We've got spraying contractors asking for an electric four-rotor drone for small and steep fields where a tractor can't go. They run whole fleets themselves and pay for every repair, so anything that gets knocked or worn has to be swapped by one person at the field's edge with hand tools. Plan on 200 machines a year.

It carries 10 kg of liquid and has to put it all out within 4 minutes, over a strip about 4 m wide. With the packs in and the tank empty it should weigh 16 kg at most. Fully loaded it must hover for seven and a half minutes on four fifths of the charge, and its full lift should be at least 1.7 times its loaded weight, for gusts. The contractors already own packs and chargers, so use those: 22.2 V, 16 Ah lithium packs, 195 x 77 x 67 mm, just under 2 kg each. It travels on a trailer shelf of 1.4 x 1.2 m with 0.7 m of headroom. It lands on stubble, so nothing but the landing gear may hang lower than 130 mm, and it has to survive a 2 g landing with a full tank. Expect crop chemicals on everything, and light rain. The pilot needs a live view ahead. One person must be able to cut all power from outside without opening anything.

On our side: we're a small machine shop with some plastics and rubber moulding. We can't lay up or cut carbon fibre, and assembly is a few people at benches, so no big jigs or automation.

The designer's answer:

## What four rotors have to lift

My weight budget in kg: body 2.5, arms 1.3, motors with propellers 3.8, drums and spray bars 1.1, landing gear 1.4, tank and plumbing 2.9, electronics 0.7, two packs 4.0. That is 17.7, above the 16 asked for, so I size the machine for the honest figure.

- Loaded hover: 27.7 kg x 9.81 / 4 = 68 N a rotor. I design for 69 N.
- Gusts: 133 N a rotor at full thrust, 1.9 times hover.
- Landing: 27.7 x 9.81 x 2 = 543 N. On the skids' tails alone that is 272 N each.

## Layout within the shelf and the charge

| Choice | Alternative | Why it loses |
|---|---|---|
| 660 mm propellers | 500 mm | Hover power rises as 1/diameter: 5.8 minutes |
| Packs in series, 44.4 V | In parallel, 22.2 V | 200 A in hover instead of 100 A, four times the loss in the same leads |
| Fixed arms, folding blades | Folding arms | The frame fits the shelf as it is; each hinge would carry 59 N m |
| Tank under the body | Tank on top | Every leak would run onto the electronics |
| A short spray bar under each rotor | One 1.2 m boom | One knock would cost the whole boom |

The rotors stand on 856 x 979 mm, so neighbouring tips clear by about 195 mm. With blades spread the machine covers 1.52 x 1.64 m, too much for the shelf. Each blade therefore has its own pivot. With each pair folded to a V toward the middle, the outline is 1.25 x 1.07 m.

The tank is L-shaped. Its tower rises beside the body, so it is filled with the lid shut. Two open shafts moulded through the basin act as baffles.

## Rotor drive

Ideal hover power is 69^1.5 / √(2 x 1.2 x 0.342) = 633 W. At 76% rotor efficiency that is 833 W, or 2.15 N m at 3,700 rpm.

| Joint | Needs | Has |
|---|---|---|
| Rotor, hover | 2.15 N m (2.3 with the tank at the brim) | 2.4 N m rated |
| Rotor, full thrust at 5,300 rpm | 4.1 N m | 4.4 N m at 69 A |
| Lower 6901 bearing | 133 N thrust + 35 N preload | about 1.4 kN static |
| Pump | 2.8 l/min at 2.5 bar = 12 W hydraulic | 0.12 N m x 398 rad/s = 48 W |

The drive is direct: a wound stator inside a ring of 42 magnets, with no gearbox to service. The lower bearing is pressed into the base and takes the thrust. The upper one floats on a wave spring.

A 60 g blade with its mass 136 mm out pulls 0.06 x 0.136 x 555² = 2.5 kN. The cored nylon eye is 12 mm thick and has 180 mm² beside its bronze bush, so 14 MPa on average and about three times that at the bush's edge. Damp nylon should bear about 100. Propeller blades are asked to hold twice their pull, which puts about 84 on that edge; an eye of 8 mm, with 135 mm², would see 112. Damp blades must still be tested at 5 kN, and for fatigue and creep at 2.5.

## Arms

Each arm is a 28 x 1 mm tube. At the socket's mouth, full thrust makes 133 N x 385 mm / 553 mm³ = 93 MPa, before the pod's own weight eases it, against about 275 MPa yield. The flange carries 59 N m into the post. Its lower M5 bolt sees 59,000 / 52.5 = 1.1 kN.

The wall also tunes the pod's twist on its arm to an estimated 85 Hz, between the rotor's 62 Hz in hover and its blades' 123 Hz, which falls to about 99 as the tank empties.

Each speed controller sits in a sealed drum under its rotor, pressed on a thermal pad. It is cooled by the downwash, and the closed body stays free of its heat.

## Keeping chemicals off aluminium

Each arm's hose ends in a plastic head under the drum, and the bar below it is welded polypropylene. The liquid meets only plastics, rubber, ceramic and stainless steel. Eight hollow-cone nozzles give 0.35 l/min each. A knob on each bar bleeds its air.

## Materials and processes at 200 a year

| Pieces | Material | Process, and what it asks |
|---|---|---|
| Posts, motor mounts | 6061 | Extruded profile, milled: one constant section |
| Sockets, motor bases, drums | 6061 | Turned, then milled and drilled in jigs |
| Arms, rails, legs, skids | 6061 tube | Sawn; legs coped and welded to skids |
| Floor, straps, battery tray | 5052 | Laser-cut; straps and tray bent |
| Walls, lid, shelf | Phenolic laminate | Laser-cut; lets radio through |
| Blades | PA6-GF30 | Moulded round a bush; root cored to even its walls |
| Tank | HDPE | Rotomoulded; drafted shafts, spin-welded neck and sump |
| Spray bars | PP | Pipe bent hot, turned heads, moulded tees, all welded |
| Nozzles, manifold | Acetal | Turned; sawn and drilled |
| Skid caps | EPDM | Compression moulded |

Bought: stators, magnets, bearings, pump, flow meter, filters, valves, hoses, plugs, fuse, flight electronics and camera.

## Leads and hoses

Two power leads and a signal lead run inside each arm to a plug under the drum's cone, and the motor's three leads end in a second one. The controller's sockets meet both as the cup goes up. Liquid runs from the sump through pump, flow meter and manifold, then through a line filter for each arm. The sump's outlet is in its side, so the drain cap turns free of the hose.

A red plug outside the wall joins the two packs through a 150 A fuse. Pulling it cuts all power.

## Assembly and field repair

Body first, then the power stack, tank, landing gear, arms, drums, spray bars, hoses, packs, lid and propellers. The red plug goes in last.

- Propeller: one screw.
- Spray bar: two screws and a crimped hose clamp, which is renewed.
- Nozzle: by hand.
- Pump: four screws, two such clamps and its cable, drawn out of the body.
- Motor: cup off, three contacts released from their plug, four screws beside the tube, turned with an angled key.
- Skid with its legs: four bolts, and on one side the compass is unclipped.

## Against the brief

The blades' tests, the arm's run, the buyer's answers on weight and packs, the plug maker's answer, and the changes of finish, screws and tank mark named below still hold up the release of the model that follows.

| Target | Verdict |
|---|---|
| 10 kg of liquid | Met: about 11.8 litres at the brim, of which about one stays air when filled level |
| Empty in 4 minutes | 10 / 2.8 = 3.6 minutes; to be tested |
| 4 m strip | Flying the way the camera looks, the nozzles span 0.98 m across and the downwash must spread the rest; to be tested, and the bars turned across if it falls short, to span 1.35 m, about the most that the shelf allows |
| 16 kg empty | Missed: 17.7 kg. Question to the buyer: will that do, since lift and hover are reckoned with it? |
| 7.5 minutes of hover | 710 Wh x 0.8 / 4,450 W = 7.7 minutes, a thin margin; to be tested, and weight must come off if it isn't reached |
| Lift 1.7 times weight | 1.9 by calculation, for seconds at a time; to be tested |
| Shelf 1.4 x 1.2 x 0.7 m | Met: 1.25 x 1.07 x 0.62 m, blades folded |
| 130 mm over stubble | Met: 155 mm, under the pump |
| 2 g landing | Skid tails at about 47 MPa, against about 110 beside their welds; whole machine to be tested |
| Chemicals, light rain | Wetted materials to be checked against the contractors' chemicals; outside, bare aluminium needs anodising and the blackened screws must become stainless; the lid's foam only sheds rain, to be tested |
| Own packs, view ahead, power cut | Packs fit by size, but the buyer must say whether they stand 250 A and may carry the machine's keyed plug, with a charger lead to fit it; view met by the front camera; power cut met at rest, but the plug's maker must say whether it may be pulled at 100 A |
| Field repair by one person | Met for the pieces above; a bent arm is changed whole, and its leads must be threaded again |
| Our shop, no big jigs | No carbon fibre, and the longest fixture holds a 0.77 m skid tube: met; who rotomoulds the tank must be settled |

Weak spots still open:

- Near full thrust the rotors reach the arms' 85 Hz, so that speed is for bursts only. Even 1.7 times the weight takes 82 Hz. The arm's stress there must be worked out from the rotor's imbalance, and its wall changed if it is too high. An arm with its pod must then be run through such bursts first, since a break would drop the machine.
- Damp, warm blades should flutter from about 6,700 rpm, against 5,300 at most, and lift about 127 N instead of 133.
- Full thrust draws about 250 A through the 150 A fuse, so it may last only seconds. If it blew in flight the machine would fall, so the flight controller reads the current from the power board and first eases the rotors back below 150 A, after a time worked out from the fuse's curve, less the heat left by hover and earlier bursts. No machine flies before this limit is set. On a sagged pack hover takes 4 x 28 = 112 A, so that leaves (150 / 112)^(2/3) = 1.2 times hover's lift.
- With the tank at the brim, hover takes 2.3 of the motor's rated 2.4 N m. The tank needs a 10 litre mark, which isn't in the model yet.
- Changing packs means undoing four captive lid screws.

design.py (build123d, millimetres) builds the pieces and their assembly, and ends with product, the parts list, where each made piece names the folder of its shop programs. Its other words: bodies: what moves as one, the first standing still; joins: how the copies of a body hold; joints: a tree, each at 0 in the pose drawn; holds_by: the pair that keeps a setting, or hand, or load; stops: copies that meet at the end of a range; cables: drawn only; order: each copy with the way it comes from, and how far; show: about six seconds of the product at work; comes_out: pulls right out; carries: the load of its use; yearly: how many are made in a year; spec: the ratings, loads, sizes and flows of such a product; drives: what moves each axis; tools: tool points with their payload; balances: it walks, flies, swims or balances. Part 1 of 4:

FILE: design.py
"""Four-rotor crop sprayer: box body, four fixed arms with motor pods and spray bars, tank and skids."""

import functools
from math import asin, atan2, cos, degrees, hypot, radians, sin, tan

from build123d import *


UP, DOWN = (Align.CENTER, Align.CENTER, Align.MIN), (Align.CENTER, Align.CENTER, Align.MAX)
PITCH = {3: 0.5, 4: 0.7, 5: 0.8, 6: 1, 8: 1.25, 10: 1, 12: 1, 13.157: 1.337}  # M10 and M12 are fine threads; the last is R1/4
CLEAR = {3: 3.4, 4: 4.5, 5: 5.5}
NYLON_T, WASHER_T, CLINCH_SHANK = 0.8, 0.5, 4.2
GLUE, TUBE_GLUE = 0.1, 0.2  # play of a bonded seat on the diameter: machined, and in a tube's raw bore
RING_T, RING_GAP = 1.5, 1.2  # a small flat seal, free and squeezed
CORD, GROOVE_W, GROOVE_DEEP = 1.5, 2, 1.2  # an O-ring and its groove, to the face that it seals on: a fifth of squeeze

# Body. A post's own x points along its arm, and its origin is the middle of its outer face.
POST_X, POST_Y, POST_Z, POST_H, POST_W = 148, 150, 485, 170, 27
ARM_TURN, ARM_RISE, ARM_REACH = 50.5, 5.5, 440
EAR_OUT, EAR_END, EAR_TIP, EAR_ROOT, EAR_R, POST_BOSS_D = 158.5, 117, 14, 23, 6, 37
POST_BACK, POST_RIB, POST_WALL = 29, 11, 8
CORNER_AT, INSERT_SUNK, INSERT_L, INSERT_D = 132, 5, 6, 6  # a square of screws, so that the lid fits every way round
LID_SCREW_L, LID_SCREW_THREAD = 14, 5  # a captive screw: above its thread it runs free in its tapped spacer
POST_POCKETS, POST_POCKET_W = ((32, 70), (-54, -31)), 13  # from and to, in height
ACCESSORY_Z = (76, 38)
RAIL_D, RAIL_WALL, RAIL_AT, RAIL_Z, RAIL_SEAT = 10, 1, 151.5, 77, 10
PANEL_AT, PANEL_T, PANEL_END, PANEL_PLAY = 145, 1.5, 131, 0.15
GROOVE_LIP, LIP_T = 127, 2
DECK_T, LID_HALF, FLOOR_HALF = 2, 152, 156
GASKET_T, GASKET_GAP, GASKET_W, LID_SPACER_D, BEAD_W = 3, 2, 14, 8, 6  # the foam, free and squeezed at its spacers; it is squeezed less between the corners and only sheds rain
FLOOR_Z, TOP_Z = POST_Z - POST_H / 2, POST_Z + POST_H / 2
CAMERA_Z, LENS_Y, LENS_D, CAMERA_SCREWS = 529, -16, 14, ((6, 8), (26, -1))
BEZEL_L, BEZEL_W, BEZEL_T, HOOD_D, HOOD_H = 68, 28, 2.5, 25, 9
ARMING_Y, ARMING_Z, ARMING_GRIP = -84, 446, (34, 16)  # the plug that cuts all power, outside the wall opposite the camera

# Arm. Lengths run along the tube from its seat on the post.
SEAT_SUNK, ARM_D, ARM_START, ARM_PAST = 3, 28, 8, 31
ARM_WALL = 1  # it sets the pod's twist at about 85 Hz, between the rotor's 48 to 62 Hz in hover and its blades' 96 to 124 Hz; full thrust makes 85 MPa in it
SOCKET_D, SOCKET_L, FLANGE_T, FLANGE_D, FLANGE_EAR_D, FLANGE_BOLT = 32, 58, 6, 34, 13, 23
PILOT_D, PILOT_L, CABLE_BORE, POST_BORE, SLEEVE_L = 20, 3, 16, 18, 42  # the leads go in from the body, with their loose contacts first
SOCKET_SCREWS = (27, 41)
FLANGE_PLAY = 0.05  # the flange is keyed by its seat, and the tube is bonded on a fixture that holds its tip holes level, which clocks the rotor's axis
KEY_D, KEY_L, KEY_PLAY = 2, 8, 0.2  # a dowel in the socket's floor turns the sleeve's threads to the socket's holes
POD_AT = (ARM_REACH + SEAT_SUNK) / cos(radians(ARM_RISE))
PLUG_L, PLUG_FACE, PLUG_HEX, PLUG_RING, PLUG_EYE, PLUG_BORE = 47.5, 1.5, 22, (10, 15), 7, 16
EYE_AT, EYE_DROP, EYE_D, EYE_T, EYE_FOOT = {-1: 291, 1: 208}, 22, 11, 4, 12  # front arms, rear arms

# Pod. Heights are measured from the arm's axis, x points outward along the arm.
MOUNT_D, MOUNT_W, MOUNT_TOP, MOUNT_T, WAIST_H, STRAP_FOOT, STRAP_WAIST, WINDOW_R = 64, 52, 21, 3, 13, 13, 8.5, 3.2
MOUNT_BOLT, WAIST_W, FITTED_D, FITTED_THREAD = 12, 35, 5, 8  # two shoulder screws, in reamed holes of the mount, set the rotor's axis
TUBE_WAY, PLUG_WAY = 5.2, 6.2  # their holes in the tube and in the plug, which is glued in last and lined up by the waxed screws
MOTOR_SCREWS = [(x, y) for x in (-21.5, 21.5) for y in (-18, 18)]  # beside the tube, so that they come out with the pod on its arm
DRUM_SCREWS = [(x, y) for x in (-22, 22) for y in (-11, 11)]
ACCESS_D = 4  # the lower flange passes a straight driver for the motor's screws
POWER_WAY, PHASE_WAY = ((-22, 0), 12), ((0, -20), 9)  # place and diameter; each passes its leads' contacts, one after the other
PHASE_LEAD, PHASE_CIRCLE = 3.2, 2.05
LINER_WALL, POWER_LINER_TOP, PHASE_LINER_TOP = 0.5, -13, 28
MOTOR_D, BASE_TOP, BASE_STEP = 88, 37, (78, 31)
BASE_DRAIN = (29, 3)  # place and diameter of the two holes that let rain out
DISH = ((79, 34, 34), (66, 34, 26.5))  # outer and inner diameter and floor of the base's two steps: 1.5 clear of the coils
DISH_BOSS, DISH_R = 9, 3.2  # round the motor's screws
STATOR_D, STATOR_H, STATOR_Z, STATOR_BORE, SLOTS, POLES, COIL_END, AIR_GAP = 80, 20, 38, 30, 36, 42, 2, 0.5
SHAFT_D, BEARING_D, BEARING_W, BEARING_Z, COLLAR_D = 12, 24, 6, (27, 52), 15  # 6901
PRELOAD_GAP, SHAFT_SHORT = 1, 0.3  # the wave spring under the upper bearing; the end screw clamps both inner rings and their spacer
PRELOAD_BORE, PRELOAD_D, PRELOAD_T, PRELOAD_FREE = 20.4, 23.6, 0.4, 1.5  # that spring, and its free height
RING_WALL, RING_Z, CAP_Z, CAP_TOP, CAP_LIP, CAP_HUB_D = 1.5, 37.6, 61.5, 64, 1, 16
CAP_RIM = (80, 60.5)  # bore and foot of the spigot; within it the cap is 1.5 clear of the coils
SPOKES, SPOKE_W, VENT_RADII, VENT_R = 6, 7, (14, 38), 3.2
SQUARE, SQUARE_D = 8, 10.5
HUB_Z, HUB_T, HUB_W, PIVOT_AT, PIN_D, PIN_HEAD = 66, 3, 18, 25, 8, (13, 1.2)
PIN_KEY, PIN_KEY_DEEP = 5, 4  # a hexagon socket in its head holds the pin while its screw is tightened
ROOT_D, ROOT_T, BUSH_D = 36, 12, 14  # so thick an eye keeps damp nylon below 100 MPa at the bush's edge, at twice the blade's pull
ROOT_WEB, ROOT_RIM, ROOT_RIB, ROOT_RIB_PITCH, CORED_L, CORE_DRAFT = 4, 3.5, 2.4, 6, 18, 2  # the root is cored from both faces, with ribs along the pull
SHIM_T, WAVE_GAP, SPACER_D = 0.2, 0.8, 13  # shim and wave washer lie under the root; lift presses it up against its flat PTFE washer, not against the spring
HUB_GAP = SHIM_T + WAVE_GAP + ROOT_T + NYLON_T
HUB_TOP = HUB_Z + 2 * HUB_T + HUB_GAP
BLADE_Z = HUB_Z + HUB_T + SHIM_T + WAVE_GAP + ROOT_T / 2
# From the pivot: place, leading edge, trailing edge, thickness, pitch angle, camber. The blade is steepest near the root and flattens to the tip. Spinning twists it flatter, so it is moulded
# 2 deg steeper than it runs at top speed: a pair lifts 69 N at 3700 rpm and 133 N at 5300 rpm. Blades are paired within 0.1 g
BLADE_ROWS = [(0, 15, -15, 7.6, 0, 0), (14, 17, -17, 7, 0, 0), (26, 22, -22, 5.2, 5, 0.6), (40, 27, -28, 4.5, 12, 1.6), (60, 28, -30, 4.5, 16.5, 2.5), (90, 28, -29, 4.5, 16.5, 2.9),
              (130, 25, -27, 4.5, 15, 2.6), (180, 21, -22, 4.2, 13, 2.1), (230, 17, -17, 3.4, 11.5, 1.6), (275, 12, -13, 2.4, 10.5, 1.1), (305, 8, -10, 1.7, 10, 0.7)]
# Share of the chord, and share of the thickness there. Thick outer sections with their mass forward keep damp, warm nylon clear of flutter to 6700 rpm
BLADE_SWELL = {0: 0, 0.08: 0.78, 0.2: 0.98, 0.35: 1, 0.55: 0.84, 0.78: 0.36, 1: 0}
BLADE_EDGE, FOLD = 0.9, 114.5
PROP_TURN = {1: 101, -1: 0}
DRUM_D, DRUM_TOP_D, DRUM_SEAM, DRUM_WALL, DRUM_FLOOR, DRUM_LIP = 89, 68, -36, 2, 3, 6
SEAM_GAP, SEAL_AT = 0.4, -38.2  # the cup seats on its bosses alone, and an O-ring under the seam keeps the spray out
DRUM_POST, DRUM_STUD, BOARD_T, ESC_D, ESC_LIFT = 22, 10, 1.6, 82, 6
ESC_SCREWS, ESC_BOSS, BLIND_THREAD = [(0, -21), (0, 21)], 8, (5.5, 6.5)  # the board is screwed into the cup; depth of thread and drill in the cup's blind holes
ESC_BOSS_FACE = 6  # the bosses' tops bear on bare laminate, clear of the board's copper
THERMAL_PAD, THERMAL_GAP, THERMAL_AT, PLINTH_W, PLINTH_R = (24, 30, 1), 0.8, (-2, 0), 28, 5.2  # the pad lies under the bridge, squeezed on a plinth in the cup
# The board's two sockets meet their plugs as the cup goes up. Their guide pins enter first, 5 ahead of contacts and spigot, and clock it. The plugs' ears lie on top of the drum's posts
MATE_AT, MATE_W, MATE_H, MATE_NOSE, MATE_KEY, MATE_GAP, MATE_EAR = 22, 15, 9, (12, 6.5), 5, 0.5, (7.5, 3)
GUIDE_AT, GUIDE_D, GUIDE_TOP, GUIDE_W, GUIDE_L = 10, 3.5, 21, 7, 9
ESC_Z = -MOUNT_TOP - DRUM_WALL - MATE_EAR[1] - DRUM_POST - BOARD_T
DRUM_BOTTOM = ESC_Z - ESC_LIFT - DRUM_FLOOR
PIN_CIRCLE, PIN_HOLE = 4.2, 3  # their solder pins
BREATHER_AT, BREATHER_D = (0, -32), 8  # a membrane over a small hole lets the shut drum breathe

# Spray bar, in the pod's heights; x points away from the body's middle plane. It is of welded polypropylene:
# the liquid wets no aluminium, and the bar damps itself and adds little to the pod's inertia about the arm.
PIPE_D, PIPE_WALL, PIPE_R = 12, 2, 12
PIPE_SEAT, TEE_SEAT, STEM_SEAT, SEAT_DRAFT = 7, 9.5, 12, 0.6  # in the inlet head, the tee's ends and its stem
HEAD_D, HEAD_L, HEAD_T, HEAD_NOSE, HEAD_BORE, HEAD_SCREWS = 20, 36, 3, 15, 5, [(0, -14), (0, 14)]  # the inlet head is screwed under the drum, and the whole bar comes off with it
PORT_Z, PORT_FACE, PORT_FACE_D = -64.5, 9, 9.5
CRANK_Z, CRANK, BAR_Z, INNER_DROP, OUTER_DROP, NOZZLE_Z = -87.5, 51, -147, 25, 187, -182
BOSS_END = CRANK_Z + PIPE_R
TEE_D, TEE_L, TEE_STEM_D, TEE_H, TEE_BORE, COLLAR_RING = 17, 28, 15.5, 40, 10.5, (18, 3, 6.5)  # ring: diameter, width, spacing
NOZZLE_D, NOZZLE_H, NOZZLE_TIP = 24, 20, 5
NOZZLE_SOCKET, NOZZLE_RELIEF, RELIEF = 8, (12.4, 2), 1.6  # the nozzle is a cap on the pipe's thread; each seal sits in its thread's relief
VALVE_D, VALVE_L, SWIRL_Z, SWIRL_L, SWIRL_WAY, CHAMBER_D, CHAMBER_END, ORIFICE = 6, 16, -15.5, 3, 1, 4.5, -17.5, 1  # a hollow cone, 0.35 l/min at 2.5 bar
VALVE_LIP, VALVE_RING = 6.5, (4.4, 1, 2.2)  # the valve pulls out by hand, and the insert drops after it; its O-ring's bore, cord and height
BLEED_Z, BLEED_D, BLEED_OUT, KNOB_D, KNOB_H = -167, 8, 9.5, 14, 7  # the knob's rim is knurled
BLEED_IN, BLEED_THREAD, BLEED_NECK, BLEED_FLAT = 3.5, 5, 3.9, 1.8  # air passes along a flat on the knob's thread

# Landing gear. Lengths run up the leg from the skid's axis.
LEG_D, LEG_WALL, LEG_LEAN, FOOT_OUT, LEG_MOUTH, LEG_SEAT = 25, 1.5, 14, 108.5, 344, 45
LEG_SOCKET_D, LEG_CROSS, LEG_BOLTS, LEG_BOLT_SEAT = 29, (20, 34), (-75, -61), 6
LEG_SLOPE = ((26.5, -79), (3, -49))  # the socket's slanted top, in the post's x and z
SKID_D, SKID_WALL, SKID_ENDS, SKID_CAP_D, SKID_CAP_L, SKID_CAP_END = 30, 1.5, (-408, 371), 36, 58, 4
SKID_X, SKID_Z = POST_X + FOOT_OUT * cos(radians(ARM_TURN)), SKID_CAP_D / 2

# Tank and what hangs on it, in the product's own frame.
ROD_D, ROD_WALL, ROD_L, ROD_Y, STRAP_X, STRAP_W, STRAP_T = 14, 4, 310, 112, 93, 16, 1.5
STRAP_LUG, STRAP_GAP, STRAP_JOINT = 12, 12, 352  # behind the tank a screw draws each strap's two lugs solid on a spacer, which is chosen to make the strap taut
LINK_W = 16  # steel links take each rod's ends to the posts' screws, so that the rods carry tank and floor
TANK_TOP = FLOOR_Z - DECK_T - STRAP_T - ROD_D
TANK_W, TANK_FRONT, TANK_REAR, TANK_BOTTOM, TANK_WALL, TANK_EDGE, TANK_CORNER, TANK_NOOK = 270, -194, 167, 210, 3, 12, 25, 1
TANK_SIDE = [(TANK_FRONT, TANK_TOP), (TANK_FRONT, 231), (-100, TANK_BOTTOM), (103, TANK_BOTTOM), (TANK_REAR, 236), (TANK_REAR, TANK_TOP)]
TOWER_W, TOWER_FRONT, TOWER_BACK, TOWER_TOP, TOWER_EDGE = 118, -284, -198, 497, 6
TOWER_SIDE = [(TOWER_BACK, TOWER_TOP), (TOWER_FRONT, TOWER_TOP), (TOWER_FRONT, 393), (-253, 261), (-160, 224), (-160, 366), (TOWER_BACK, 366)]
SHAFTS, SHAFT_W, SHAFT_CORNER, SHAFT_EDGE = ((-144, -60), (12, 122)), 148, 15, 6  # from and to in y: two open shafts through the basin, its baffles
PARTING_Z, TANK_DRAFT = 300, 1.5
FILLER_Y, FILLER_D, FILLER_TOP, FILLER_PITCH, FILLER_RELIEF, FILLER_THREAD, NECK_STEP, NECK_RIM = -241, 68, 526, 3, 5, 15, 3.5, 6
NECK_LEAD = 1.25  # a lead-in at the thread's start
FILLER_SEAT = (64, 1)  # the seal's recess in the cap
FILLER_CAP_D, FILLER_CAP_H, FILLER_SKIRT, FILLER_WALL, FILLER_RIBS, FILLER_DISC, VENT_D, VENT_L = 84, 27, 32, 2.5, 48, 42, 8, 3.5
SEAL_T, SEAL_GAP, PRESS = 2, 1.6, 0.1  # a flat seal, free and squeezed; a push fit in plastic
# The sump under the tank holds the strainer and has the pump's outlet in its side, so that its cap turns free of any hose. Lengths run down from the tank
DRAIN_Y, DRAIN_D, DRAIN_PITCH, SUMP_D, SUMP_L, SUMP_BORE, SUMP_MOUTH = -24, 44, 2, 50, 30.5, 32, 22
DRAIN_RELIEF, DRAIN_THREAD, NOSE_D, NOSE_SEAL, DRAIN_L = 3, 9, 40, 46, 50
DRAIN_CAP_D, DRAIN_CAP_H, DRAIN_FLOOR, DRAIN_BORE_L, DRAIN_FLUTES, FLUTE_R, FLUTE_DEEP = 59, 22.5, 3.5, 6, 8, 8, 3.5
STRAINER_D, STRAINER_SEAT, STRAINER_T = 26, (1, 6), 1
OUTLET_THREAD, OUTLET_AT, OUTLET_PROUD, OUTLET_HEX, OUTLET_L, SUCTION_TAIL = 13.157, 17, 2, (14, 5), 10, 15  # R1/4
DRAIN_CAP_Z = TANK_BOTTOM - DRAIN_L - DRAIN_FLOOR
SUCTION_Z, PRESSURE_Z = TANK_BOTTOM - OUTLET_AT, 171
PLATE_Z = TANK_BOTTOM - STRAP_T - NYLON_T - DECK_T
PLATE_W, PLATE_Y, PLATE_STUDS = 206, (-86, 116), (-76, 40)
PUMP_Y, PUMP_FEET, PUMP_FOOT_T, PUMP_PORT, PUMP_DROP = 75, [(x, y) for x in (-62, -30) for y in (-32, 32)], 6, 26, 27
MANIFOLD_X, MANIFOLD_Y, MANIFOLD_L, MANIFOLD_W = 22, -55, 60, 25
MANIFOLD_PORTS, MANIFOLD_INLET, MANIFOLD_SCREWS, METER_L = (15, 51), 33, ((25, -8), (41, -8)), 46
MANIFOLD_Z = PLATE_Z - MANIFOLD_W / 2
HOSE_D, HOSE_BORE, HOSE_R, BARB_HEX, BARB_L, BARB_THREAD = 6, 4, 18, 4, 14, 7
SUCTION_HOSE, PRESSURE_HOSE, CLAMP_W, CLAMP_AT = (13, 10), (9, 6), 7, 4  # outside and bore; the ear clamps
LINE_CLAMP_W, FILTER_NUT = 5, 9  # the small hoses' ear clamps; the union nut at each end of a filter
FILTER_D, FILTER_L, FILTER_Z, FILTER_OFF, CLIP_WALL, CLIP_H, CLIP_TAB = 22, 50, 300, 20, 1.6, 11, 11
CLIP_TAB_T, CLIP_CHEEK, CLIP_BORE, CLIP_FOAM = 3.5, 3, 24.3, 1.5  # a cheek each side of the nut braces the tab
FILTER_Y = {-1: TANK_FRONT - STRAP_T - FILTER_OFF, 1: TANK_REAR + STRAP_T + FILTER_OFF}

VOLTS, HOVER_AMPS, PEAK_AMPS = 44.4, 28, 69  # one rotor's: from a sagged pack in loaded hover, and the limit in its phases
PACK, PACK_Y, TRAY_T, TRAY_H, PAD_T, BED_T, PAD_R, TIE_X, TIE_W, TIE_T = (195, 77, 67), 54, 1, 25, 3, 6, 5, 50, 20, 1.2
TRAY_SCREWS = [(x, 0) for x in (-80, 80)]
BAY_Y, BAY_L, BAY_W, BAY_POSTS, LOW_POST, HIGH_POST = -84, 150, 100, [(x, y) for x in (-69, 69) for y in (-44, 44)], 10, 50
POWER_Z = FLOOR_Z + LOW_POST
SHELF_Z = POWER_Z + BOARD_T + HIGH_POST
SHELF_TOP = SHELF_Z + DECK_T
POWER_L = 176  # the board stands out from under the shelf, with its sockets in reach, and leaves the straps' screws free
PACK_PADS = {1: (30, 38), -1: (-30, 38)}  # plus, minus
FEED_AT = {(sx, sy): (sx * 82, sy * 27) for sx in (-1, 1) for sy in (-1, 1)}
FEED_BODY, FEED_H, FEED_NOSE, FEED_PITCH, FEED_HOLE = (21, 10.5), 15, 11, 10.9, 5  # XT90
PUMP_PLUG, CAMERA_PLUG, PILOT_PLUGS, RADIO_PLUG, FLOW_PLUG, COMPASS_PLUG = (-82, 0), (82, 0), ((-30, -42), (30, -42)), (52, -42), (-56, 36), (-56, 45)
LEAD_CLIPS, LEAD_LANE, LEAD_CLIP = (-24, 30), (137, 481), (10.5, 10, 20, 1.2)  # the rear arms' leads run along the walls, clear of the packs; a clip's bore, width, foot and wall
SOCKET_AT, SOCKET_BODY, SOCKET_EARS = [(x, 32) for x in (-42, 42)], (22, 11), 16
FUSE, FUSE_Y, FUSE_STUDS, FUSE_STUD_L, FUSE_SCREWS, LUG_T, LUG_L = (42, 20, 18), 34, (-15, 15), 12, (-6, 6), 1.1, 17
FUSE_COLLAR = (10, DECK_T + 1)
AUTOPILOT_AT, AUTOPILOT, RADIO_AT, RADIO, MAST_AT, MAST_H, SHELF_SLOT = (0, -4), (45, 45, 22), (46, -18), (30, 50, 14), (-46, -20), 60, (0, -38, 60, 12)
GROMMET_AT, GROMMET_D = (-112, 130), 12
COMPASS, COMPASS_LEG, COMPASS_AT, COMPASS_BAND = (12, 24, 30), 1, 215, 1.5  # on the far leg, 350 from the main leads

CORNERS = [(1, 1), (-1, 1), (-1, -1), (1, -1)]
BODY_IN_POST = Rot(0, 0, -ARM_TURN) * Pos(-POST_X, -POST_Y)
ARM_IN_POST = Pos(-SEAT_SUNK, 0, 0) * Rot(0, 90 - ARM_RISE, 0)
POD_IN_POST = Pos(ARM_REACH, 0, POD_AT * sin(radians(ARM_RISE)))
LEG_IN_POST = Pos(FOOT_OUT, 0, SKID_Z - POST_Z) * Rot(0, -LEG_LEAN, 0)
POD_IN_ARM = ARM_IN_POST.inverse() * POD_IN_POST
POST_IN_LEG_SOCKET = (LEG_IN_POST * Pos(0, 0, LEG_MOUTH)).inverse()


def point(frame, x=0, y=0, z=0):
    return (frame * Pos(x, y, z)).position


def way(frame, x=0, y=0, z=0):
    return point(frame, x, y, z) - frame.position


def post_at(sx, sy):
    return Pos(sx * POST_X, sy * POST_Y, POST_Z) * Rot(0, 0, degrees(atan2(sy * sin(radians(ARM_TURN)), sx * cos(radians(ARM_TURN)))))


def facing(at, toward):
    return Location(Plane(at, z_dir=toward))


def hole(at, along, d, depth):
    """A flat-bottomed or through hole that starts at a point and runs along a direction."""
    return {"at": tuple(at), "along": tuple(along), "d": d, "depth": depth}


def tapped(at, along, size, length, drilled=None):
    return {**hole(at, along, round(size - PITCH[size], 1), drilled or length + 3 * PITCH[size]), "tap": size, "tap_depth": length}


def reamed(at, along, d, depth):
    return {**hole(at, along, round(d - 0.2, 1), depth), "ream": d}


def drill(holes):
    for h in holes:
        with Locations(facing(h["at"], h["along"])):
            Cylinder(h.get("ream", h["d"]) / 2, h["depth"], align=UP, mode=Mode.SUBTRACT)
            if "tap" in h:
                Cylinder(h["tap"] / 2, h["tap_depth"], align=UP, mode=Mode.SUBTRACT)


def thread(male, d, start, end, pitch=None):
    return {"male": male, "d": d, "pitch": pitch or PITCH[d], "from": list(start), "to": list(end)}


def threads_of(holes):
    return [thread(False, h["tap"], h["at"], Vector(h["at"]) + Vector(h["along"]) * h["tap_depth"]) for h in holes if "tap" in h]


def half_section(corners):
    """The half section of a turned piece. A corner is (radius, z), (radius, z, chamfer) or (radius, z, 0, round)."""
    with BuildSketch(mode=Mode.PRIVATE) as section:
        Polygon(*[c[:2] for c in corners], align=None)
        for c in corners:
            if len(c) > 2:
                corner = section.vertices().sort_by_distance(c[:2])[0]
                fillet(corner, c[3]) if len(c) > 3 else chamfer(corner, c[2])
    return Plane.XZ * section.face()


def turned(corners, holes=()):
    with BuildPart() as piece:
        revolve(half_section(corners), Axis.Z)
        drill(holes)
    return piece.part


def bent_path(points, radius):
    """Straights joined by arcs, of one radius or of one for each corner; the radius closes up where a straight is too short for it."""
    points = [Vector(p) for p in points]
    edges, start = [], points[0]
    for a, b, c, r in zip(points, points[1:], points[2:], radius if isinstance(radius, list) else [radius] * len(points)):
        back, on = (a - b).normalized(), (c - b).normalized()
        slope = tan(radians(180 - back.get_angle(on)) / 2)
        run = min(r * slope, (start - b).length, (c - b).length * (1 if c is points[-1] else 0.6))
        if (b + back * run - start).length > 1e-6:
            edges.append(Edge.make_line(start, b + back * run))
        start = b + on * run
        edges.append(Edge.make_tangent_arc(b + back * run, -back, start))
    return Wire(edges + [Edge.make_line(start, points[-1])])


def piped(points, radius, d, bore, holes=()):
    with BuildPart() as piece:
        with BuildSketch(Plane(points[0], z_dir=Vector(points[1]) - Vector(points[0]))):
            Circle(d / 2)
            Circle(bore / 2, mode=Mode.SUBTRACT)
        sweep(path=bent_path(points, radius))
        drill(holes)
    return piece.part


def tube(d, wall, start, end, holes=()):
    with BuildPart() as piece:
        with BuildSketch(Plane.XY.offset(start)):
            Circle(d / 2)
            Circle(d / 2 - wall, mode=Mode.SUBTRACT)
        extrude(amount=end - start)
        drill(holes)
    return piece.part


def plate(outline, thickness):
    with BuildPart() as piece:
        extrude(outline, thickness, dir=(0, 0, 1))
    return piece.part


def handed(shape, hand, about=Plane.XZ):
    with BuildPart() as piece:
        add(shape)
        if hand < 0:
            mirror(about=about, mode=Mode.REPLACE)
    return piece.part


# ---------------------------------------------------------------- body

def post_section():
    """The extruded section: two ears for the rails, two grooves for the panels, and a rib for the screws."""
    outer, inner, end = PANEL_AT + PANEL_PLAY, PANEL_AT - PANEL_T - PANEL_PLAY, PANEL_END + PANEL_PLAY
    side = [(EAR_OUT, EAR_END), (outer, EAR_END), (outer, end), (inner, end), (inner, GROOVE_LIP), (inner - LIP_T, GROOVE_LIP)]
    with BuildSketch(mode=Mode.PRIVATE) as section:
        with Locations(BODY_IN_POST):
            Polygon((EAR_OUT, EAR_OUT), *[(b, a) for a, b in side], *side[::-1], align=None)
        Rectangle(POST_W, 2 * POST_W, align=(Align.MIN, Align.CENTER), mode=Mode.SUBTRACT)
        with Locations((-POST_BACK, 0)):
            RectangleRounded(POST_BACK / 2, POST_RIB, 1, align=(Align.MIN, Align.CENTER))
    return section.face()


def post_flanks():
    """What is cut away beside the web, seen from the arm: it leaves the ears and the boss round the socket."""
    top, web, out = POST_H / 2, POST_W / 2, POST_W + 3
    with BuildSketch(mode=Mode.PRIVATE) as flanks:
        Polygon((web, EAR_ROOT - top), (out, EAR_TIP - top), (out + 14, EAR_TIP - top), (out + 14, top - EAR_TIP), (out, top - EAR_TIP), (web, top - EAR_ROOT), align=None)
        Circle(POST_BOSS_D / 2, mode=Mode.SUBTRACT)
        fillet(flanks.vertices(), EAR_R)
        mirror(about=Plane.YZ)
    return flanks.sketch


def post_pockets():
    with BuildSketch(mode=Mode.PRIVATE) as pockets:
        for low, high in POST_POCKETS:
            with Locations((0, (low + high) / 2)):
                RectangleRounded(POST_POCKET_W, high - low, 4)
    return pockets.sketch


def flange_outline(play=0):
    with BuildSketch(mode=Mode.PRIVATE) as outline:
        big, small = FLANGE_D / 2 + play, FLANGE_EAR_D / 2 + play
        lean = (big - small) / FLANGE_BOLT
        rise = (1 - lean ** 2) ** 0.5
        half = [(FLANGE_BOLT + small * lean, -small * rise), (FLANGE_BOLT + small * lean, small * rise), (big * lean, big * rise), (big * lean, -big * rise)]
        Circle(big)
        with PolarLocations(0, 2):
            Polygon(*half, align=None)
        with PolarLocations(FLANGE_BOLT, 2):
            Circle(small)
    return outline.face()


def post_seat_holes():
    inward = way(ARM_IN_POST, z=-1)
    return [tapped(point(ARM_IN_POST, x), inward, 5, 12) for x in (-FLANGE_BOLT, FLANGE_BOLT)] + [hole(ARM_IN_POST.position, inward, POST_BORE, POST_BACK)]


def post_face_holes():
    return [tapped((0, 0, z), (-1, 0, 0), 5, 12) for z in LEG_BOLTS] + [tapped((0, 0, z), (-1, 0, 0), 4, 10) for z in ACCESSORY_Z]


def post_end_holes(hand=1):
    flip = lambda v: (v.X, hand * v.Y, v.Z)
    foot, head = (flip(point(BODY_IN_POST, CORNER_AT, CORNER_AT, s * POST_H / 2)) for s in (-1, 1))
    holes = [tapped(foot, (0, 0, 1), 4, 11), tapped(head, (0, 0, -1), INSERT_D, INSERT_SUNK + INSERT_L + 1.5)]
    for z in (-RAIL_Z, RAIL_Z):
        for at, along in (((RAIL_AT, EAR_END), (0, 1)), ((EAR_END, RAIL_AT), (1, 0))):
            holes.append(hole(flip(point(BODY_IN_POST, *at, z)), flip(way(BODY_IN_POST, *along)), RAIL_D + GLUE, RAIL_SEAT))
    return holes


@functools.cache
def make_post_right():
    with BuildPart() as post:
        extrude(post_section(), POST_H / 2, both=True)
        extrude(Plane.YZ * post_flanks(), POST_BACK + 1, dir=(-1, 0, 0), mode=Mode.SUBTRACT)
        extrude(Plane.YZ.offset(-POST_WALL) * post_pockets(), POST_BACK, dir=(-1, 0, 0), mode=Mode.SUBTRACT)
        extrude(ARM_IN_POST * flange_outline(FLANGE_PLAY), 2 * FLANGE_T, dir=way(ARM_IN_POST, z=1), mode=Mode.SUBTRACT)
        with Locations(ARM_IN_POST):
            Cylinder(PILOT_D / 2, PILOT_L + 0.5, align=DOWN, mode=Mode.SUBTRACT)
        drill(post_seat_holes() + post_face_holes() + post_end_holes())
    return post.part


def make_post_left():
    return handed(make_post_right(), -1)


RAIL_HALF = EAR_END + RAIL_SEAT - 0.2


def make_rail():
    return tube(RAIL_D, RAIL_WALL, -RAIL_HALF, RAIL_HALF)


def make_panel_bead(foot=BEAD_W / 2):
    """Sealant between a panel and its rail, in the rail's frame: it stiffens the panel and keeps spray out."""
    with BuildPart() as bead:
        with BuildSketch():
            with Locations((PANEL_AT - RAIL_AT, -foot)):
                Rectangle(RAIL_AT - PANEL_AT, foot + BEAD_W / 2, align=(Align.MIN, Align.MIN))
            Circle((RAIL_D + GLUE) / 2, mode=Mode.SUBTRACT)
        extrude(amount=EAR_END - 1, both=True)
    return bead.part


def make_floor_bead():
    """At the lower rails it runs down to the floor, whose edge it seals and hangs on the panel."""
    return make_panel_bead(POST_H / 2 - RAIL_Z)


def panel_outline(camera=False, arming=False):
    with BuildSketch(mode=Mode.PRIVATE) as outline:
        RectangleRounded(2 * PANEL_END, POST_H, 1)
        if camera:
            with Locations((LENS_Y, CAMERA_Z - POST_Z)):
                Circle(LENS_D / 2 + 0.25, mode=Mode.SUBTRACT)
            with Locations(*[(y, CAMERA_Z - POST_Z + z) for y, z in CAMERA_SCREWS]):
                Circle(CLEAR[3] / 2, mode=Mode.SUBTRACT)
        if arming:
            with Locations((-ARMING_Y, ARMING_Z - POST_Z)):
                RectangleRounded(SOCKET_BODY[0] + 0.6, SOCKET_BODY[1] + 0.6, 1, mode=Mode.SUBTRACT)
                with GridLocations(2 * SOCKET_EARS, 1, 2, 1):
                    Circle(CLEAR[3] / 2, mode=Mode.SUBTRACT)
    return outline.face()


def make_side_panel():
    return plate(panel_outline(), PANEL_T)


def make_camera_panel():
    return plate(panel_outline(camera=True), PANEL_T)


def make_arming_panel():
    return plate(panel_outline(arming=True), PANEL_T)


CORNER_SCREWS = [(sx * CORNER_AT, sy * CORNER_AT) for sx, sy in CORNERS]
STRAP_SCREWS = [(x, y) for y in (-ROD_Y, ROD_Y) for x in (-STRAP_X, STRAP_X)]
LINK_SCREWS = [(sx * CORNER_AT, sy * ROD_Y) for sx, sy in CORNERS]


def deck_outline(half):
    """A square whose corners are cut off flush with the posts, with the four corner screws' holes."""
    with BuildSketch(mode=Mode.PRIVATE) as outline:
        Rectangle(2 * half, 2 * half)
        with Locations(*[Pos(0, 0, -POST_Z) * post_at(*c) for c in CORNERS]):
            Rectangle(POST_W, 2 * POST_W, align=(Align.MIN, Align.CENTER), mode=Mode.SUBTRACT)
        fillet(outline.vertices(), 6)
        with Locations(*CORNER_SCREWS):
            Circle(CLEAR[4] / 2, mode=Mode.SUBTRACT)
    return outline.face()


def make_lid():
    return plate(deck_outline(LID_HALF), DECK_T)


def gasket_outline():
    with BuildSketch(mode=Mode.PRIVATE) as outline:
        add(deck_outline(LID_HALF - 1))
        RectangleRounded(2 * (LID_HALF - GASKET_W), 2 * (LID_HALF - GASKET_W), 45, mode=Mode.SUBTRACT)
        with Locations(*CORNER_SCREWS):
            Circle(0.96 * LID_SPACER_D / 2, mode=Mode.SUBTRACT)  # tight round the spacers
    return outline.face()


def make_lid_gasket():
    return plate(gasket_outline(), GASKET_T)


def floor_outline():
    with BuildSketch(mode=Mode.PRIVATE) as outline:
        add(deck_outline(FLOOR_HALF))
        with Locations(*STRAP_SCREWS, *LINK_SCREWS, *TRAY_SCREWS):
            Circle(CLEAR[4] / 2, mode=Mode.SUBTRACT)
        with Locations(*[(x, BAY_Y + y) for x, y in BAY_POSTS]):
            Circle(CLEAR[3] / 2, mode=Mode.SUBTRACT)
        with Locations(*[(x, PACK_Y + s * (PACK[1] + TIE_T / 2)) for x in (-TIE_X, TIE_X) for s in (-1, 1)]):
            SlotOverall(TIE_W + 2, 3, mode=Mode.SUBTRACT)
        with Locations(GROMMET_AT):
            Circle(GROMMET_D / 2, mode=Mode.SUBTRACT)
    return outline.face()


def make_floor():
    return plate(floor_outline(), DECK_T)


def make_bezel():
    with BuildPart() as bezel:
        with BuildSketch():
            SlotOverall(BEZEL_L, BEZEL_W)
        extrude(amount=BEZEL_T)
        with Locations((LENS_Y, 0)):
            Cylinder(HOOD_D / 2, HOOD_H, align=UP)
        fillet(bezel.edges().group_by(Axis.Z)[-1], 2)
        with Locations((LENS_Y, 0, HOOD_H)):
            CounterSinkHole(LENS_D / 2 + 0.25, LENS_D / 2 + 2.5)
        with Locations(*CAMERA_SCREWS):
            Hole(CLEAR[3] / 2)
    return bezel.part


# ---------------------------------------------------------------- arm

ARM_BORE = ARM_D - 2 * ARM_WALL
ARM_END = POD_AT + ARM_PAST
ARM_SOCKET = [(CABLE_BORE / 2, -PILOT_L, 0.5), (PILOT_D / 2 - 0.04, -PILOT_L, 0.5), (PILOT_D / 2 - 0.04, 0), (FLANGE_BOLT + FLANGE_EAR_D / 2 + 0.3, 0), (FLANGE_BOLT + FLANGE_EAR_D / 2 + 0.3, FLANGE_T),
              (SOCKET_D / 2, FLANGE_T, 0, 0.8), (SOCKET_D / 2, SOCKET_L, 0.8), ((ARM_D + GLUE) / 2, SOCKET_L, 0.5), ((ARM_D + GLUE) / 2, ARM_START), (CABLE_BORE / 2, ARM_START)]
ARM_SLEEVE = [(CABLE_BORE / 2, ARM_START, 1), ((ARM_BORE - TUBE_GLUE) / 2, ARM_START, 0.5), ((ARM_BORE - TUBE_GLUE) / 2, ARM_START + SLEEVE_L, 0.5), (CABLE_BORE / 2, ARM_START + SLEEVE_L, 1)]
ARM_PLUG = [(PLUG_BORE / 2, -PLUG_L), ((ARM_BORE - TUBE_GLUE) / 2, -PLUG_L, 0.5), ((ARM_BORE - TUBE_GLUE) / 2, 0), (ARM_D / 2 - 0.3, 0), (ARM_D / 2 - 0.3, 2 * PLUG_FACE), (0, 2 * PLUG_FACE), (0, -PLUG_FACE), (PLUG_BORE / 2, -PLUG_FACE)]


def flange_holes():
    return [hole((x, 0, 0), (0, 0, 1), CLEAR[5], FLANGE_T) for x in (-FLANGE_BOLT, FLANGE_BOLT)]


def root_holes(d):
    return [hole((0, s * d / 2, z), (0, -s, 0), CLEAR[3], 4) for z in SOCKET_SCREWS for s in (-1, 1)]


def sleeve_holes():
    return [tapped((0, s * ARM_BORE / 2, z), (0, -s, 0), 3, 6) for z in SOCKET_SCREWS for s in (-1, 1)]


KEY_AT = ((CABLE_BORE + ARM_BORE) / 4, 0, ARM_START)


def sleeve_key_hole():
    return [reamed(KEY_AT, (0, 0, 1), KEY_D, KEY_L / 2 + 1)]


def socket_key_hole():
    return [hole(KEY_AT, (0, 0, -1), KEY_D + KEY_PLAY, KEY_L / 2 + 1)]


def tip_holes(d, start=0):
    """For the mount's two shoulder screws."""
    return [hole((0, -ARM_D / 2, POD_AT + s * MOUNT_BOLT - start), (0, 1, 0), d, ARM_D) for s in (-1, 1)]


def arm_holes():
    return root_holes(ARM_D) + tip_holes(TUBE_WAY) + [hole(point(POD_IN_ARM, *POWER_WAY[0], -ARM_D / 2 - 3), way(POD_IN_ARM, z=1), POWER_WAY[1], 9)]


def make_arm_socket():
    with BuildPart() as socket:
        revolve(half_section(ARM_SOCKET), Axis.Z)
        extrude(flange_outline(), SOCKET_L, both=True, mode=Mode.INTERSECT)
        drill(flange_holes() + root_holes(SOCKET_D) + socket_key_hole())
    return socket.part


def make_arm_sleeve():
    return turned(ARM_SLEEVE, sleeve_holes() + sleeve_key_hole())


def make_arm_tube():
    return tube(ARM_D, ARM_WALL, ARM_START, ARM_END, arm_holes())


def plug_hexagon():
    with BuildSketch(mode=Mode.PRIVATE) as hexagon:
        RegularPolygon(PLUG_HEX / 2, 6, rotation=30)
        fillet(hexagon.vertices(), 2)
    return hexagon.face()


def plug_ring():
    with BuildSketch(mode=Mode.PRIVATE) as ring:
        Circle(PLUG_RING[1] / 2)
        Circle(PLUG_RING[0] / 2, mode=Mode.SUBTRACT)
        Circle(PLUG_EYE / 2)
    return ring.sketch


def make_arm_plug():
    """Shuts the tube and keeps the mount's bolts from crushing it."""
    with BuildPart() as plug:
        revolve(half_section(ARM_PLUG), Axis.Z)
        with BuildSketch(Plane.XY.offset(PLUG_FACE)):
            Circle(ARM_D / 2)
            add(plug_hexagon(), mode=Mode.SUBTRACT)
            add(plug_ring())
        extrude(amount=PLUG_FACE, mode=Mode.SUBTRACT)
        drill(tip_holes(PLUG_WAY, ARM_END))
    return plug.part


def make_hose_eye():
    with BuildPart() as eye:
        with BuildSketch():
            with Locations((EYE_DROP, 0)):
                Circle(EYE_D / 2)
            Rectangle(EYE_DROP, 0.7 * EYE_D, align=(Align.MIN, Align.CENTER))
            Circle((ARM_D + GLUE) / 2, mode=Mode.SUBTRACT)
            with Locations((EYE_DROP, 0)):
                Circle(HOSE_D / 2 + 0.15, mode=Mode.SUBTRACT)
        extrude(amount=EYE_T)
        with BuildSketch():  # the foot runs on along the tube, for its glue
            Rectangle(ARM_D / 2 + 1.2, EYE_FOOT, align=(Align.MIN, Align.CENTER))
            Circle((ARM_D + GLUE) / 2, mode=Mode.SUBTRACT)
        extrude(amount=EYE_FOOT)
    return eye.part


# ---------------------------------------------------------------- pod

MOUNT_IN = MOUNT_TOP - MOUNT_T


def mount_section():
    """The waisted profile, seen along the arm."""
    def waisted(side):
        right = [(y, -z) for y, z in side] + side[::-1]
        return right + [(-y, z) for y, z in right[::-1]]

    with BuildSketch(mode=Mode.PRIVATE) as section:
        Polygon(*waisted([(MOUNT_W / 2, MOUNT_TOP), (MOUNT_W / 2, MOUNT_IN), (WAIST_W / 2, WAIST_H / 2)]), align=None)
        Polygon(*waisted([(MOUNT_W / 2 - 3.5, MOUNT_IN), ((ARM_D + GLUE) / 2, WAIST_H / 2)]), align=None, mode=Mode.SUBTRACT)
    return section.face()


def mount_outline():
    with BuildSketch(mode=Mode.PRIVATE) as outline:
        Circle(MOUNT_D / 2)
    return outline.face()


def mount_windows():
    """What is cut from the sides, seen across the arm: it leaves two hourglass straps."""
    with BuildSketch(mode=Mode.PRIVATE) as windows:
        Rectangle(MOUNT_D + 16, 2 * MOUNT_IN)
        with Locations((-MOUNT_BOLT, 0), (MOUNT_BOLT, 0)):
            Polygon((STRAP_FOOT / 2, -MOUNT_IN), (STRAP_WAIST / 2, 0), (STRAP_FOOT / 2, MOUNT_IN), (-STRAP_FOOT / 2, MOUNT_IN), (-STRAP_WAIST / 2, 0), (-STRAP_FOOT / 2, -MOUNT_IN), align=None, mode=Mode.SUBTRACT)
        fillet(windows.vertices(), WINDOW_R)
    return windows.sketch


def pod_holes(z, down, depth, places, d):
    return [hole((*at, z), (0, 0, -down), d, depth) for at in places]


MOUNT_BOLTS = [point(POD_IN_ARM.inverse(), z=POD_AT + s * MOUNT_BOLT) for s in (-1, 1)]


def mount_bolt_holes():
    return [reamed((p.X, WAIST_W / 2, p.Z), (0, -1, 0), FITTED_D, WAIST_W) for p in MOUNT_BOLTS]


def flange_drilling(s):
    """The upper flange (1) takes the motor's screws, and the lower one (-1) the drum's nuts, which are pressed in from the open ends."""
    face = (s * MOUNT_TOP, s)
    own = [(MOTOR_SCREWS, CLEAR[4])] if s > 0 else [(DRUM_SCREWS, CLINCH_SHANK), (MOTOR_SCREWS, ACCESS_D), (POWER_WAY[:1], POWER_WAY[1])]
    return [h for holes in own for h in pod_holes(*face, MOUNT_T, *holes)] + pod_holes(*face, MOUNT_IN, PHASE_WAY[:1], PHASE_WAY[1])


def make_motor_mount():
    with BuildPart() as mount:
        extrude(Plane.YZ * mount_section(), MOUNT_D / 2 + 1, both=True)
        extrude(mount_outline(), MOUNT_TOP, both=True, mode=Mode.INTERSECT)
        extrude(Plane.XZ * mount_windows(), MOUNT_W, both=True, mode=Mode.SUBTRACT)
        drill(mount_bolt_holes() + flange_drilling(1) + flange_drilling(-1))
    return mount.part


STATOR_TOP = STATOR_Z + STATOR_H
STATOR_SHOULDER_D = DISH[0][1]
RING_BORE = MOTOR_D - 2 * RING_WALL
# The lower bearing is pressed into the base and takes the thrust; the upper one is pressed on the shaft and floats on its spring.
BEARING_SEAT, FLOATING_SEAT, JOURNAL, SLIDING_JOURNAL = BEARING_D - 0.008, BEARING_D + 0.012, SHAFT_D + 0.006, SHAFT_D - 0.006  # K7, H7, k5, h6
SPRING_Z, SPACER_Z, SHAFT_END = BEARING_Z[1] - PRELOAD_GAP, BEARING_Z[0] + BEARING_W, BEARING_Z[0] + SHAFT_SHORT
MOTOR_BASE = [(BEARING_SEAT / 2, MOUNT_TOP, 0.5), (MOUNT_D / 2, MOUNT_TOP), (BASE_STEP[0] / 2, BASE_STEP[1]), (BASE_STEP[0] / 2, BASE_STEP[1] + 1.5), (BASE_STEP[0] / 2 + 1, BASE_STEP[1] + 1.5),
              (MOTOR_D / 2, BASE_TOP - 0.6), (MOTOR_D / 2, BASE_TOP), (STATOR_SHOULDER_D / 2, BASE_TOP), (STATOR_SHOULDER_D / 2, STATOR_Z), (STATOR_BORE / 2 - 0.03, STATOR_Z), (STATOR_BORE / 2 - 0.03, STATOR_TOP, 0.5),
              (FLOATING_SEAT / 2, STATOR_TOP, 0.3), (FLOATING_SEAT / 2, SPRING_Z), (BEARING_D / 2 - 1.5, SPRING_Z), (BEARING_D / 2 - 1.5, SPACER_Z), (BEARING_SEAT / 2, SPACER_Z)]
SHAFT_TOP = HUB_TOP - 0.3

SHAFT = [(0, SHAFT_END), (SLIDING_JOURNAL / 2, SHAFT_END, 0.4), (SLIDING_JOURNAL / 2, SPRING_Z), (JOURNAL / 2, BEARING_Z[1]), (JOURNAL / 2, STATOR_TOP), (COLLAR_D / 2, STATOR_TOP), (COLLAR_D / 2, CAP_Z),
         (SQUARE_D / 2, CAP_Z), (SQUARE_D / 2, SHAFT_TOP, 0.5), (0, SHAFT_TOP)]
BEARING_SPACER = [(SHAFT_D / 2 + 0.05, SPACER_Z, 0.3), (COLLAR_D / 2 + 0.25, SPACER_Z), (COLLAR_D / 2 + 0.25, BEARING_Z[1]), (SHAFT_D / 2 + 0.05, BEARING_Z[1], 0.3)]
ROTOR_RING = [(RING_BORE / 2, RING_Z, 0.3), (MOTOR_D / 2, RING_Z, 0.4), (MOTOR_D / 2, CAP_TOP - CAP_LIP, 0.3), (RING_BORE / 2, CAP_TOP - CAP_LIP, 0.3)]
ROTOR_CAP = [(0, CAP_Z), (CAP_RIM[0] / 2, CAP_Z), (CAP_RIM[0] / 2, CAP_RIM[1]), (RING_BORE / 2 - 0.03, CAP_RIM[1], 0.3), (RING_BORE / 2 - 0.03, CAP_TOP - CAP_LIP), (MOTOR_D / 2, CAP_TOP - CAP_LIP),
             (MOTOR_D / 2, CAP_TOP, 0.6), (CAP_HUB_D / 2, CAP_TOP), (CAP_HUB_D / 2, HUB_Z, 0.4), (0, HUB_Z)]
HUB_SPACER = [(SQUARE_D / 2 + 0.05, 0, 0.2), (SPACER_D / 2, 0), (SPACER_D / 2, HUB_GAP), (SQUARE_D / 2 + 0.05, HUB_GAP, 0.2)]
PIN_L = HUB_TOP - HUB_Z - 0.05  # its screw seats on its end, so that the wave washer keeps its working height
BLADE_PIN = [(0, -PIN_HEAD[1]), (PIN_HEAD[0] / 2, -PIN_HEAD[1], 0.4), (PIN_HEAD[0] / 2, 0), (PIN_D / 2 - 0.02, 0), (PIN_D / 2 - 0.02, PIN_L, 0.3), (0, PIN_L)]
SQUARE_HOLE = SQUARE + 0.05


def base_screw_holes():
    return [tapped((x, y, MOUNT_TOP), (0, 0, 1), 4, 8.2) for x, y in MOTOR_SCREWS]


def base_ways():
    drains = pod_holes(MOUNT_TOP, -1, DISH[1][2] - MOUNT_TOP + 1, [(0, s * BASE_DRAIN[0]) for s in (-1, 1)], BASE_DRAIN[1])
    return drains + pod_holes(MOUNT_TOP, -1, STATOR_Z - MOUNT_TOP, PHASE_WAY[:1], PHASE_WAY[1])


def dish_outline(step):
    """The lower step leaves a boss round each of the motor's screws."""
    outer, inner, _ = DISH[step]
    with BuildSketch(mode=Mode.PRIVATE) as dish:
        Circle(outer / 2)
        if step:
            with Locations(*[Pos(x, y) * Rot(0, 0, degrees(atan2(y, x))) * Pos(DISH_BOSS / 2, 0) for x, y in MOTOR_SCREWS]):
                SlotCenterToCenter(DISH_BOSS, DISH_BOSS, mode=Mode.SUBTRACT)
            fillet([v for v in dish.vertices() if abs(v.Y) > 1 and hypot(v.X, v.Y) > outer / 2 - 0.01], DISH_R)
        Circle(inner / 2, mode=Mode.SUBTRACT)
    return dish.face()


def make_motor_base():
    with BuildPart() as base:
        revolve(half_section(MOTOR_BASE), Axis.Z)
        for step, (_, _, floor) in enumerate(DISH):
            extrude(Pos(0, 0, floor) * dish_outline(step), BASE_TOP - floor, dir=(0, 0, 1), mode=Mode.SUBTRACT)
        drill(base_screw_holes() + base_ways())
    return base.part


def make_bearing_spacer():
    return turned(BEARING_SPACER)


def shaft_holes():
    return [tapped((0, 0, SHAFT_END), (0, 0, 1), 5, 11), tapped((0, 0, SHAFT_TOP), (0, 0, -1), 5, 11)]


def make_motor_shaft():
    with BuildPart() as shaft:
        revolve(half_section(SHAFT), Axis.Z)
        with BuildSketch(Plane.XY.offset(CAP_Z)):
            Circle(COLLAR_D / 2)
            Rectangle(SQUARE, SQUARE, mode=Mode.SUBTRACT)
        extrude(amount=SHAFT_TOP - CAP_Z, mode=Mode.SUBTRACT)
        drill(shaft_holes())
    return shaft.part


def make_rotor_ring():
    return turned(ROTOR_RING)


def cap_vents():
    with BuildSketch(mode=Mode.PRIVATE) as vents:
        Circle(VENT_RADII[1])
        Circle(VENT_RADII[0], mode=Mode.SUBTRACT)
        with PolarLocations(0, SPOKES):
            Rectangle(MOTOR_D / 2, SPOKE_W, align=(Align.MIN, Align.CENTER), mode=Mode.SUBTRACT)
        fillet(vents.vertices(), VENT_R)
    return vents.sketch


def make_rotor_cap():
    with BuildPart() as cap:
        revolve(half_section(ROTOR_CAP), Axis.Z)
        extrude(cap_vents(), HUB_Z, mode=Mode.SUBTRACT)
        Box(SQUARE_HOLE, SQUARE_HOLE, HUB_Z, align=UP, mode=Mode.SUBTRACT)
    return cap.part


def hub_outline(pin=PIN_D, square=True):
    with BuildSketch(mode=Mode.PRIVATE) as outline:
        SlotCenterToCenter(2 * PIVOT_AT, HUB_W)
        with PolarLocations(PIVOT_AT, 2):
            Circle(pin / 2, mode=Mode.SUBTRACT)
        Rectangle(SQUARE_HOLE, SQUARE_HOLE, mode=Mode.SUBTRACT) if square else Circle(SQUARE / 2, mode=Mode.SUBTRACT)
    return outline.face()


def make_hub_plate():
    return plate(hub_outline(), HUB_T)


def make_hub_spacer():
    return turned(HUB_SPACER)


def pin_holes():
    return [tapped((0, 0, PIN_L), (0, 0, -1), 5, PIN_L + PIN_HEAD[1], PIN_L + PIN_HEAD[1])]


def make_blade_pin():
    with BuildPart() as pin:
        revolve(half_section(BLADE_PIN), Axis.Z)
        drill(pin_holes())
        hexagon(PIN_KEY, -PIN_HEAD[1], PIN_KEY_DEEP, Mode.SUBTRACT)
    return pin.part


def blade_point(row, share, side):
    """A point of a section: share runs from the leading edge (0) to the trailing edge (1); side is 1 above, -1 below and 0 on the camber line."""
    x, lead, trail, thick, angle, camber = row
    y = lead + (trail - lead) * share
    return Vector(x, y, y * tan(radians(angle)) + 4 * camber * share * (1 - share) + side * (BLADE_EDGE + (thick - BLADE_EDGE) * BLADE_SWELL[share]) / 2)


SHARES = tuple(BLADE_SWELL)


def blade_section(row):
    upper, lower = ([blade_point(row, s, side) for s in SHARES] for side in (1, -1))
    curves = [Edge.make_spline(points, parameters=list(SHARES)) for points in (upper, lower)]
    return Face(Wire([curves[0], Edge.make_line(upper[-1], lower[-1]), curves[1], Edge.make_line(lower[0], upper[0])]))


def root_cores(side):
    """What is cored out above (1) or below (-1) the root's web."""
    with BuildPart(mode=Mode.PRIVATE) as cores:
        with BuildSketch(Plane((0, 0, side * ROOT_WEB / 2), x_dir=(1, 0, 0), z_dir=(0, 0, side))) as pockets:
            with Locations((CORED_L / 2, 0)):
                SlotCenterToCenter(CORED_L, ROOT_D - 2 * ROOT_RIM)
            Circle(BUSH_D / 2 + ROOT_RIB, mode=Mode.SUBTRACT)
            with GridLocations(1, ROOT_RIB_PITCH, 1, 3):
                Rectangle(CORED_L + ROOT_D, ROOT_RIB, align=(Align.MIN, Align.CENTER), mode=Mode.SUBTRACT)
            fillet(pockets.vertices().filter_by(lambda v: v.X > 0 and abs(v.Y) < ROOT_RIB_PITCH + ROOT_RIB), 1)
        extrude(amount=ROOT_T / 2, taper=-CORE_DRAFT)
    return cores.part


@functools.cache
def make_blade_ccw():
    with BuildPart() as blade:
        loft([blade_section(row) for row in BLADE_ROWS])
        Cylinder(ROOT_D / 2, ROOT_T)
        add([root_cores(1), root_cores(-1)], mode=Mode.SUBTRACT)
        Hole(BUSH_D / 2)
    return blade.part


def make_blade_bush():  # the blade is moulded round it
    return tube(BUSH_D, (BUSH_D - PIN_D) / 2, -ROOT_T / 2, ROOT_T / 2)


def make_blade_cw():  # neighbouring rotors turn opposite ways
    return handed(make_blade_ccw(), -1)


DRUM_BORE = DRUM_D - 2 * DRUM_WALL
DRUM_SPIGOT, DRUM_GROOVE, DRUM_HOLLOW, DRUM_CEILING = DRUM_BORE / 2 - 0.05, DRUM_BORE / 2 - GROOVE_DEEP, DRUM_BORE / 2 - 2.5, -MOUNT_TOP - DRUM_WALL
DRUM_CONE = [(0, -MOUNT_TOP), (DRUM_TOP_D / 2, -MOUNT_TOP), (DRUM_D / 2, DRUM_SEAM + 1), (DRUM_D / 2, DRUM_SEAM, 0.3), (DRUM_SPIGOT, DRUM_SEAM),
             (DRUM_SPIGOT, SEAL_AT), (DRUM_GROOVE, SEAL_AT), (DRUM_GROOVE, SEAL_AT - GROOVE_W), (DRUM_SPIGOT, SEAL_AT - GROOVE_W), (DRUM_SPIGOT, DRUM_SEAM - DRUM_LIP, 0.4),
             (DRUM_HOLLOW, DRUM_SEAM - DRUM_LIP), (DRUM_HOLLOW, DRUM_SEAM + 3.2), (DRUM_TOP_D / 2 - 1, DRUM_CEILING), (0, DRUM_CEILING)]
DRUM_CUP = [(0, ESC_Z), (DRUM_BORE / 2, ESC_Z), (DRUM_BORE / 2, DRUM_SEAM - SEAM_GAP, 0.8), (DRUM_D / 2, DRUM_SEAM - SEAM_GAP, 0.5), (DRUM_D / 2, DRUM_BOTTOM, 0, 2), (0, DRUM_BOTTOM)]
CUP_HOLLOW = DRUM_BORE / 2 - 0.3
MATES = {"Supply": Pos(-MATE_AT, 0) * Rot(0, 0, 180), "Phase": Pos(MATE_AT, 0)}


def cone_holes():
    return [h for places, d in ((DRUM_SCREWS, CLEAR[3]), *[([at], d) for at, d in (PHASE_WAY, POWER_WAY)]) for h in pod_holes(-MOUNT_TOP, 1, DRUM_WALL, places, d)]


def cup_holes():
    return pod_holes(DRUM_BOTTOM, -1, ESC_Z - DRUM_BOTTOM, DRUM_SCREWS, CLEAR[3]) + pod_holes(DRUM_BOTTOM, -1, DRUM_FLOOR, [BREATHER_AT], 2)


def cup_threads():
    """Blind, so that the drum stays shut: from inside for the board, and from below for the inlet head."""
    return [tapped((*at, z), (0, 0, up), 3, *BLIND_THREAD) for places, z, up in ((ESC_SCREWS, ESC_Z, -1), (HEAD_SCREWS, DRUM_BOTTOM, 1)) for at in places]


def cup_relief():
    """What is cut away under the board, down to the plinth: it leaves six bosses."""
    with BuildSketch(mode=Mode.PRIVATE) as relief:
        Circle(CUP_HOLLOW)
        with Locations(*DRUM_SCREWS, *ESC_SCREWS):
            Circle(ESC_BOSS_FACE / 2, mode=Mode.SUBTRACT)
    return relief.face()


def cup_hollow():
    """What is cut away round the plinth, which carries the bosses and takes the bridge's heat to the floor."""
    x, y = DRUM_SCREWS[-1]
    with BuildSketch(mode=Mode.PRIVATE) as plinth:
        Rectangle(PLINTH_W, 2 * y)
        with GridLocations(1, 2 * y, 1, 2):
            SlotCenterToCenter(2 * x, ESC_BOSS)
        SlotCenterToCenter(2 * ESC_SCREWS[-1][1], ESC_BOSS, rotation=90)
        fillet([v for v in plinth.vertices() if abs(v.X) < x - 1 and abs(v.Y) < y + ESC_BOSS / 2 + 0.01], PLINTH_R)
    with BuildSketch(mode=Mode.PRIVATE) as hollow:
        Circle(CUP_HOLLOW)
        add(plinth.sketch, mode=Mode.SUBTRACT)
    return hollow.face()


def make_drum_cone():
    return turned(DRUM_CONE, cone_holes())


def make_drum_cup():
    """Carries the controller, cools it and shuts it in."""
    with BuildPart() as cup:
        revolve(half_section(DRUM_CUP), Axis.Z)
        extrude(Pos(0, 0, ESC_Z) * cup_relief(), THERMAL_GAP, dir=(0, 0, -1), mode=Mode.SUBTRACT)
        extrude(Pos(0, 0, ESC_Z) * cup_hollow(), ESC_LIFT, dir=(0, 0, -1), mode=Mode.SUBTRACT)
        drill(cup_holes() + cup_threads())
    return cup.part


def on_circle(centre, r, *angles):
    return [(centre[0] + r * cos(radians(a)), centre[1] + r * sin(radians(a))) for a in angles]


SUPPLY_PINS, PHASE_PINS = on_circle((-MATE_AT, 0), PIN_CIRCLE, 270, 90), on_circle((MATE_AT, 0), PIN_CIRCLE, 60, 180, 300)  # plus, minus; A, B, C
PHASE_LEADS = on_circle((0, 0), PHASE_CIRCLE, 210, 90, 330)


def esc_outline():
    with BuildSketch(mode=Mode.PRIVATE) as outline:
        Circle(ESC_D / 2)
        with Locations(*DRUM_SCREWS, *ESC_SCREWS):
            Circle(3.2 / 2, mode=Mode.SUBTRACT)
    return outline.face()


def make_controller_board():
    with BuildPart() as board:
        extrude(esc_outline(), BOARD_T)
        with Locations(*SUPPLY_PINS, *PHASE_PINS):
            Hole(PIN_HOLE / 2)
    return board.part


def make_liner(cable_way, top):  # keeps the leads off the edges of their holes
    return tube(cable_way[1], LINER_WALL, -MOUNT_TOP, top)
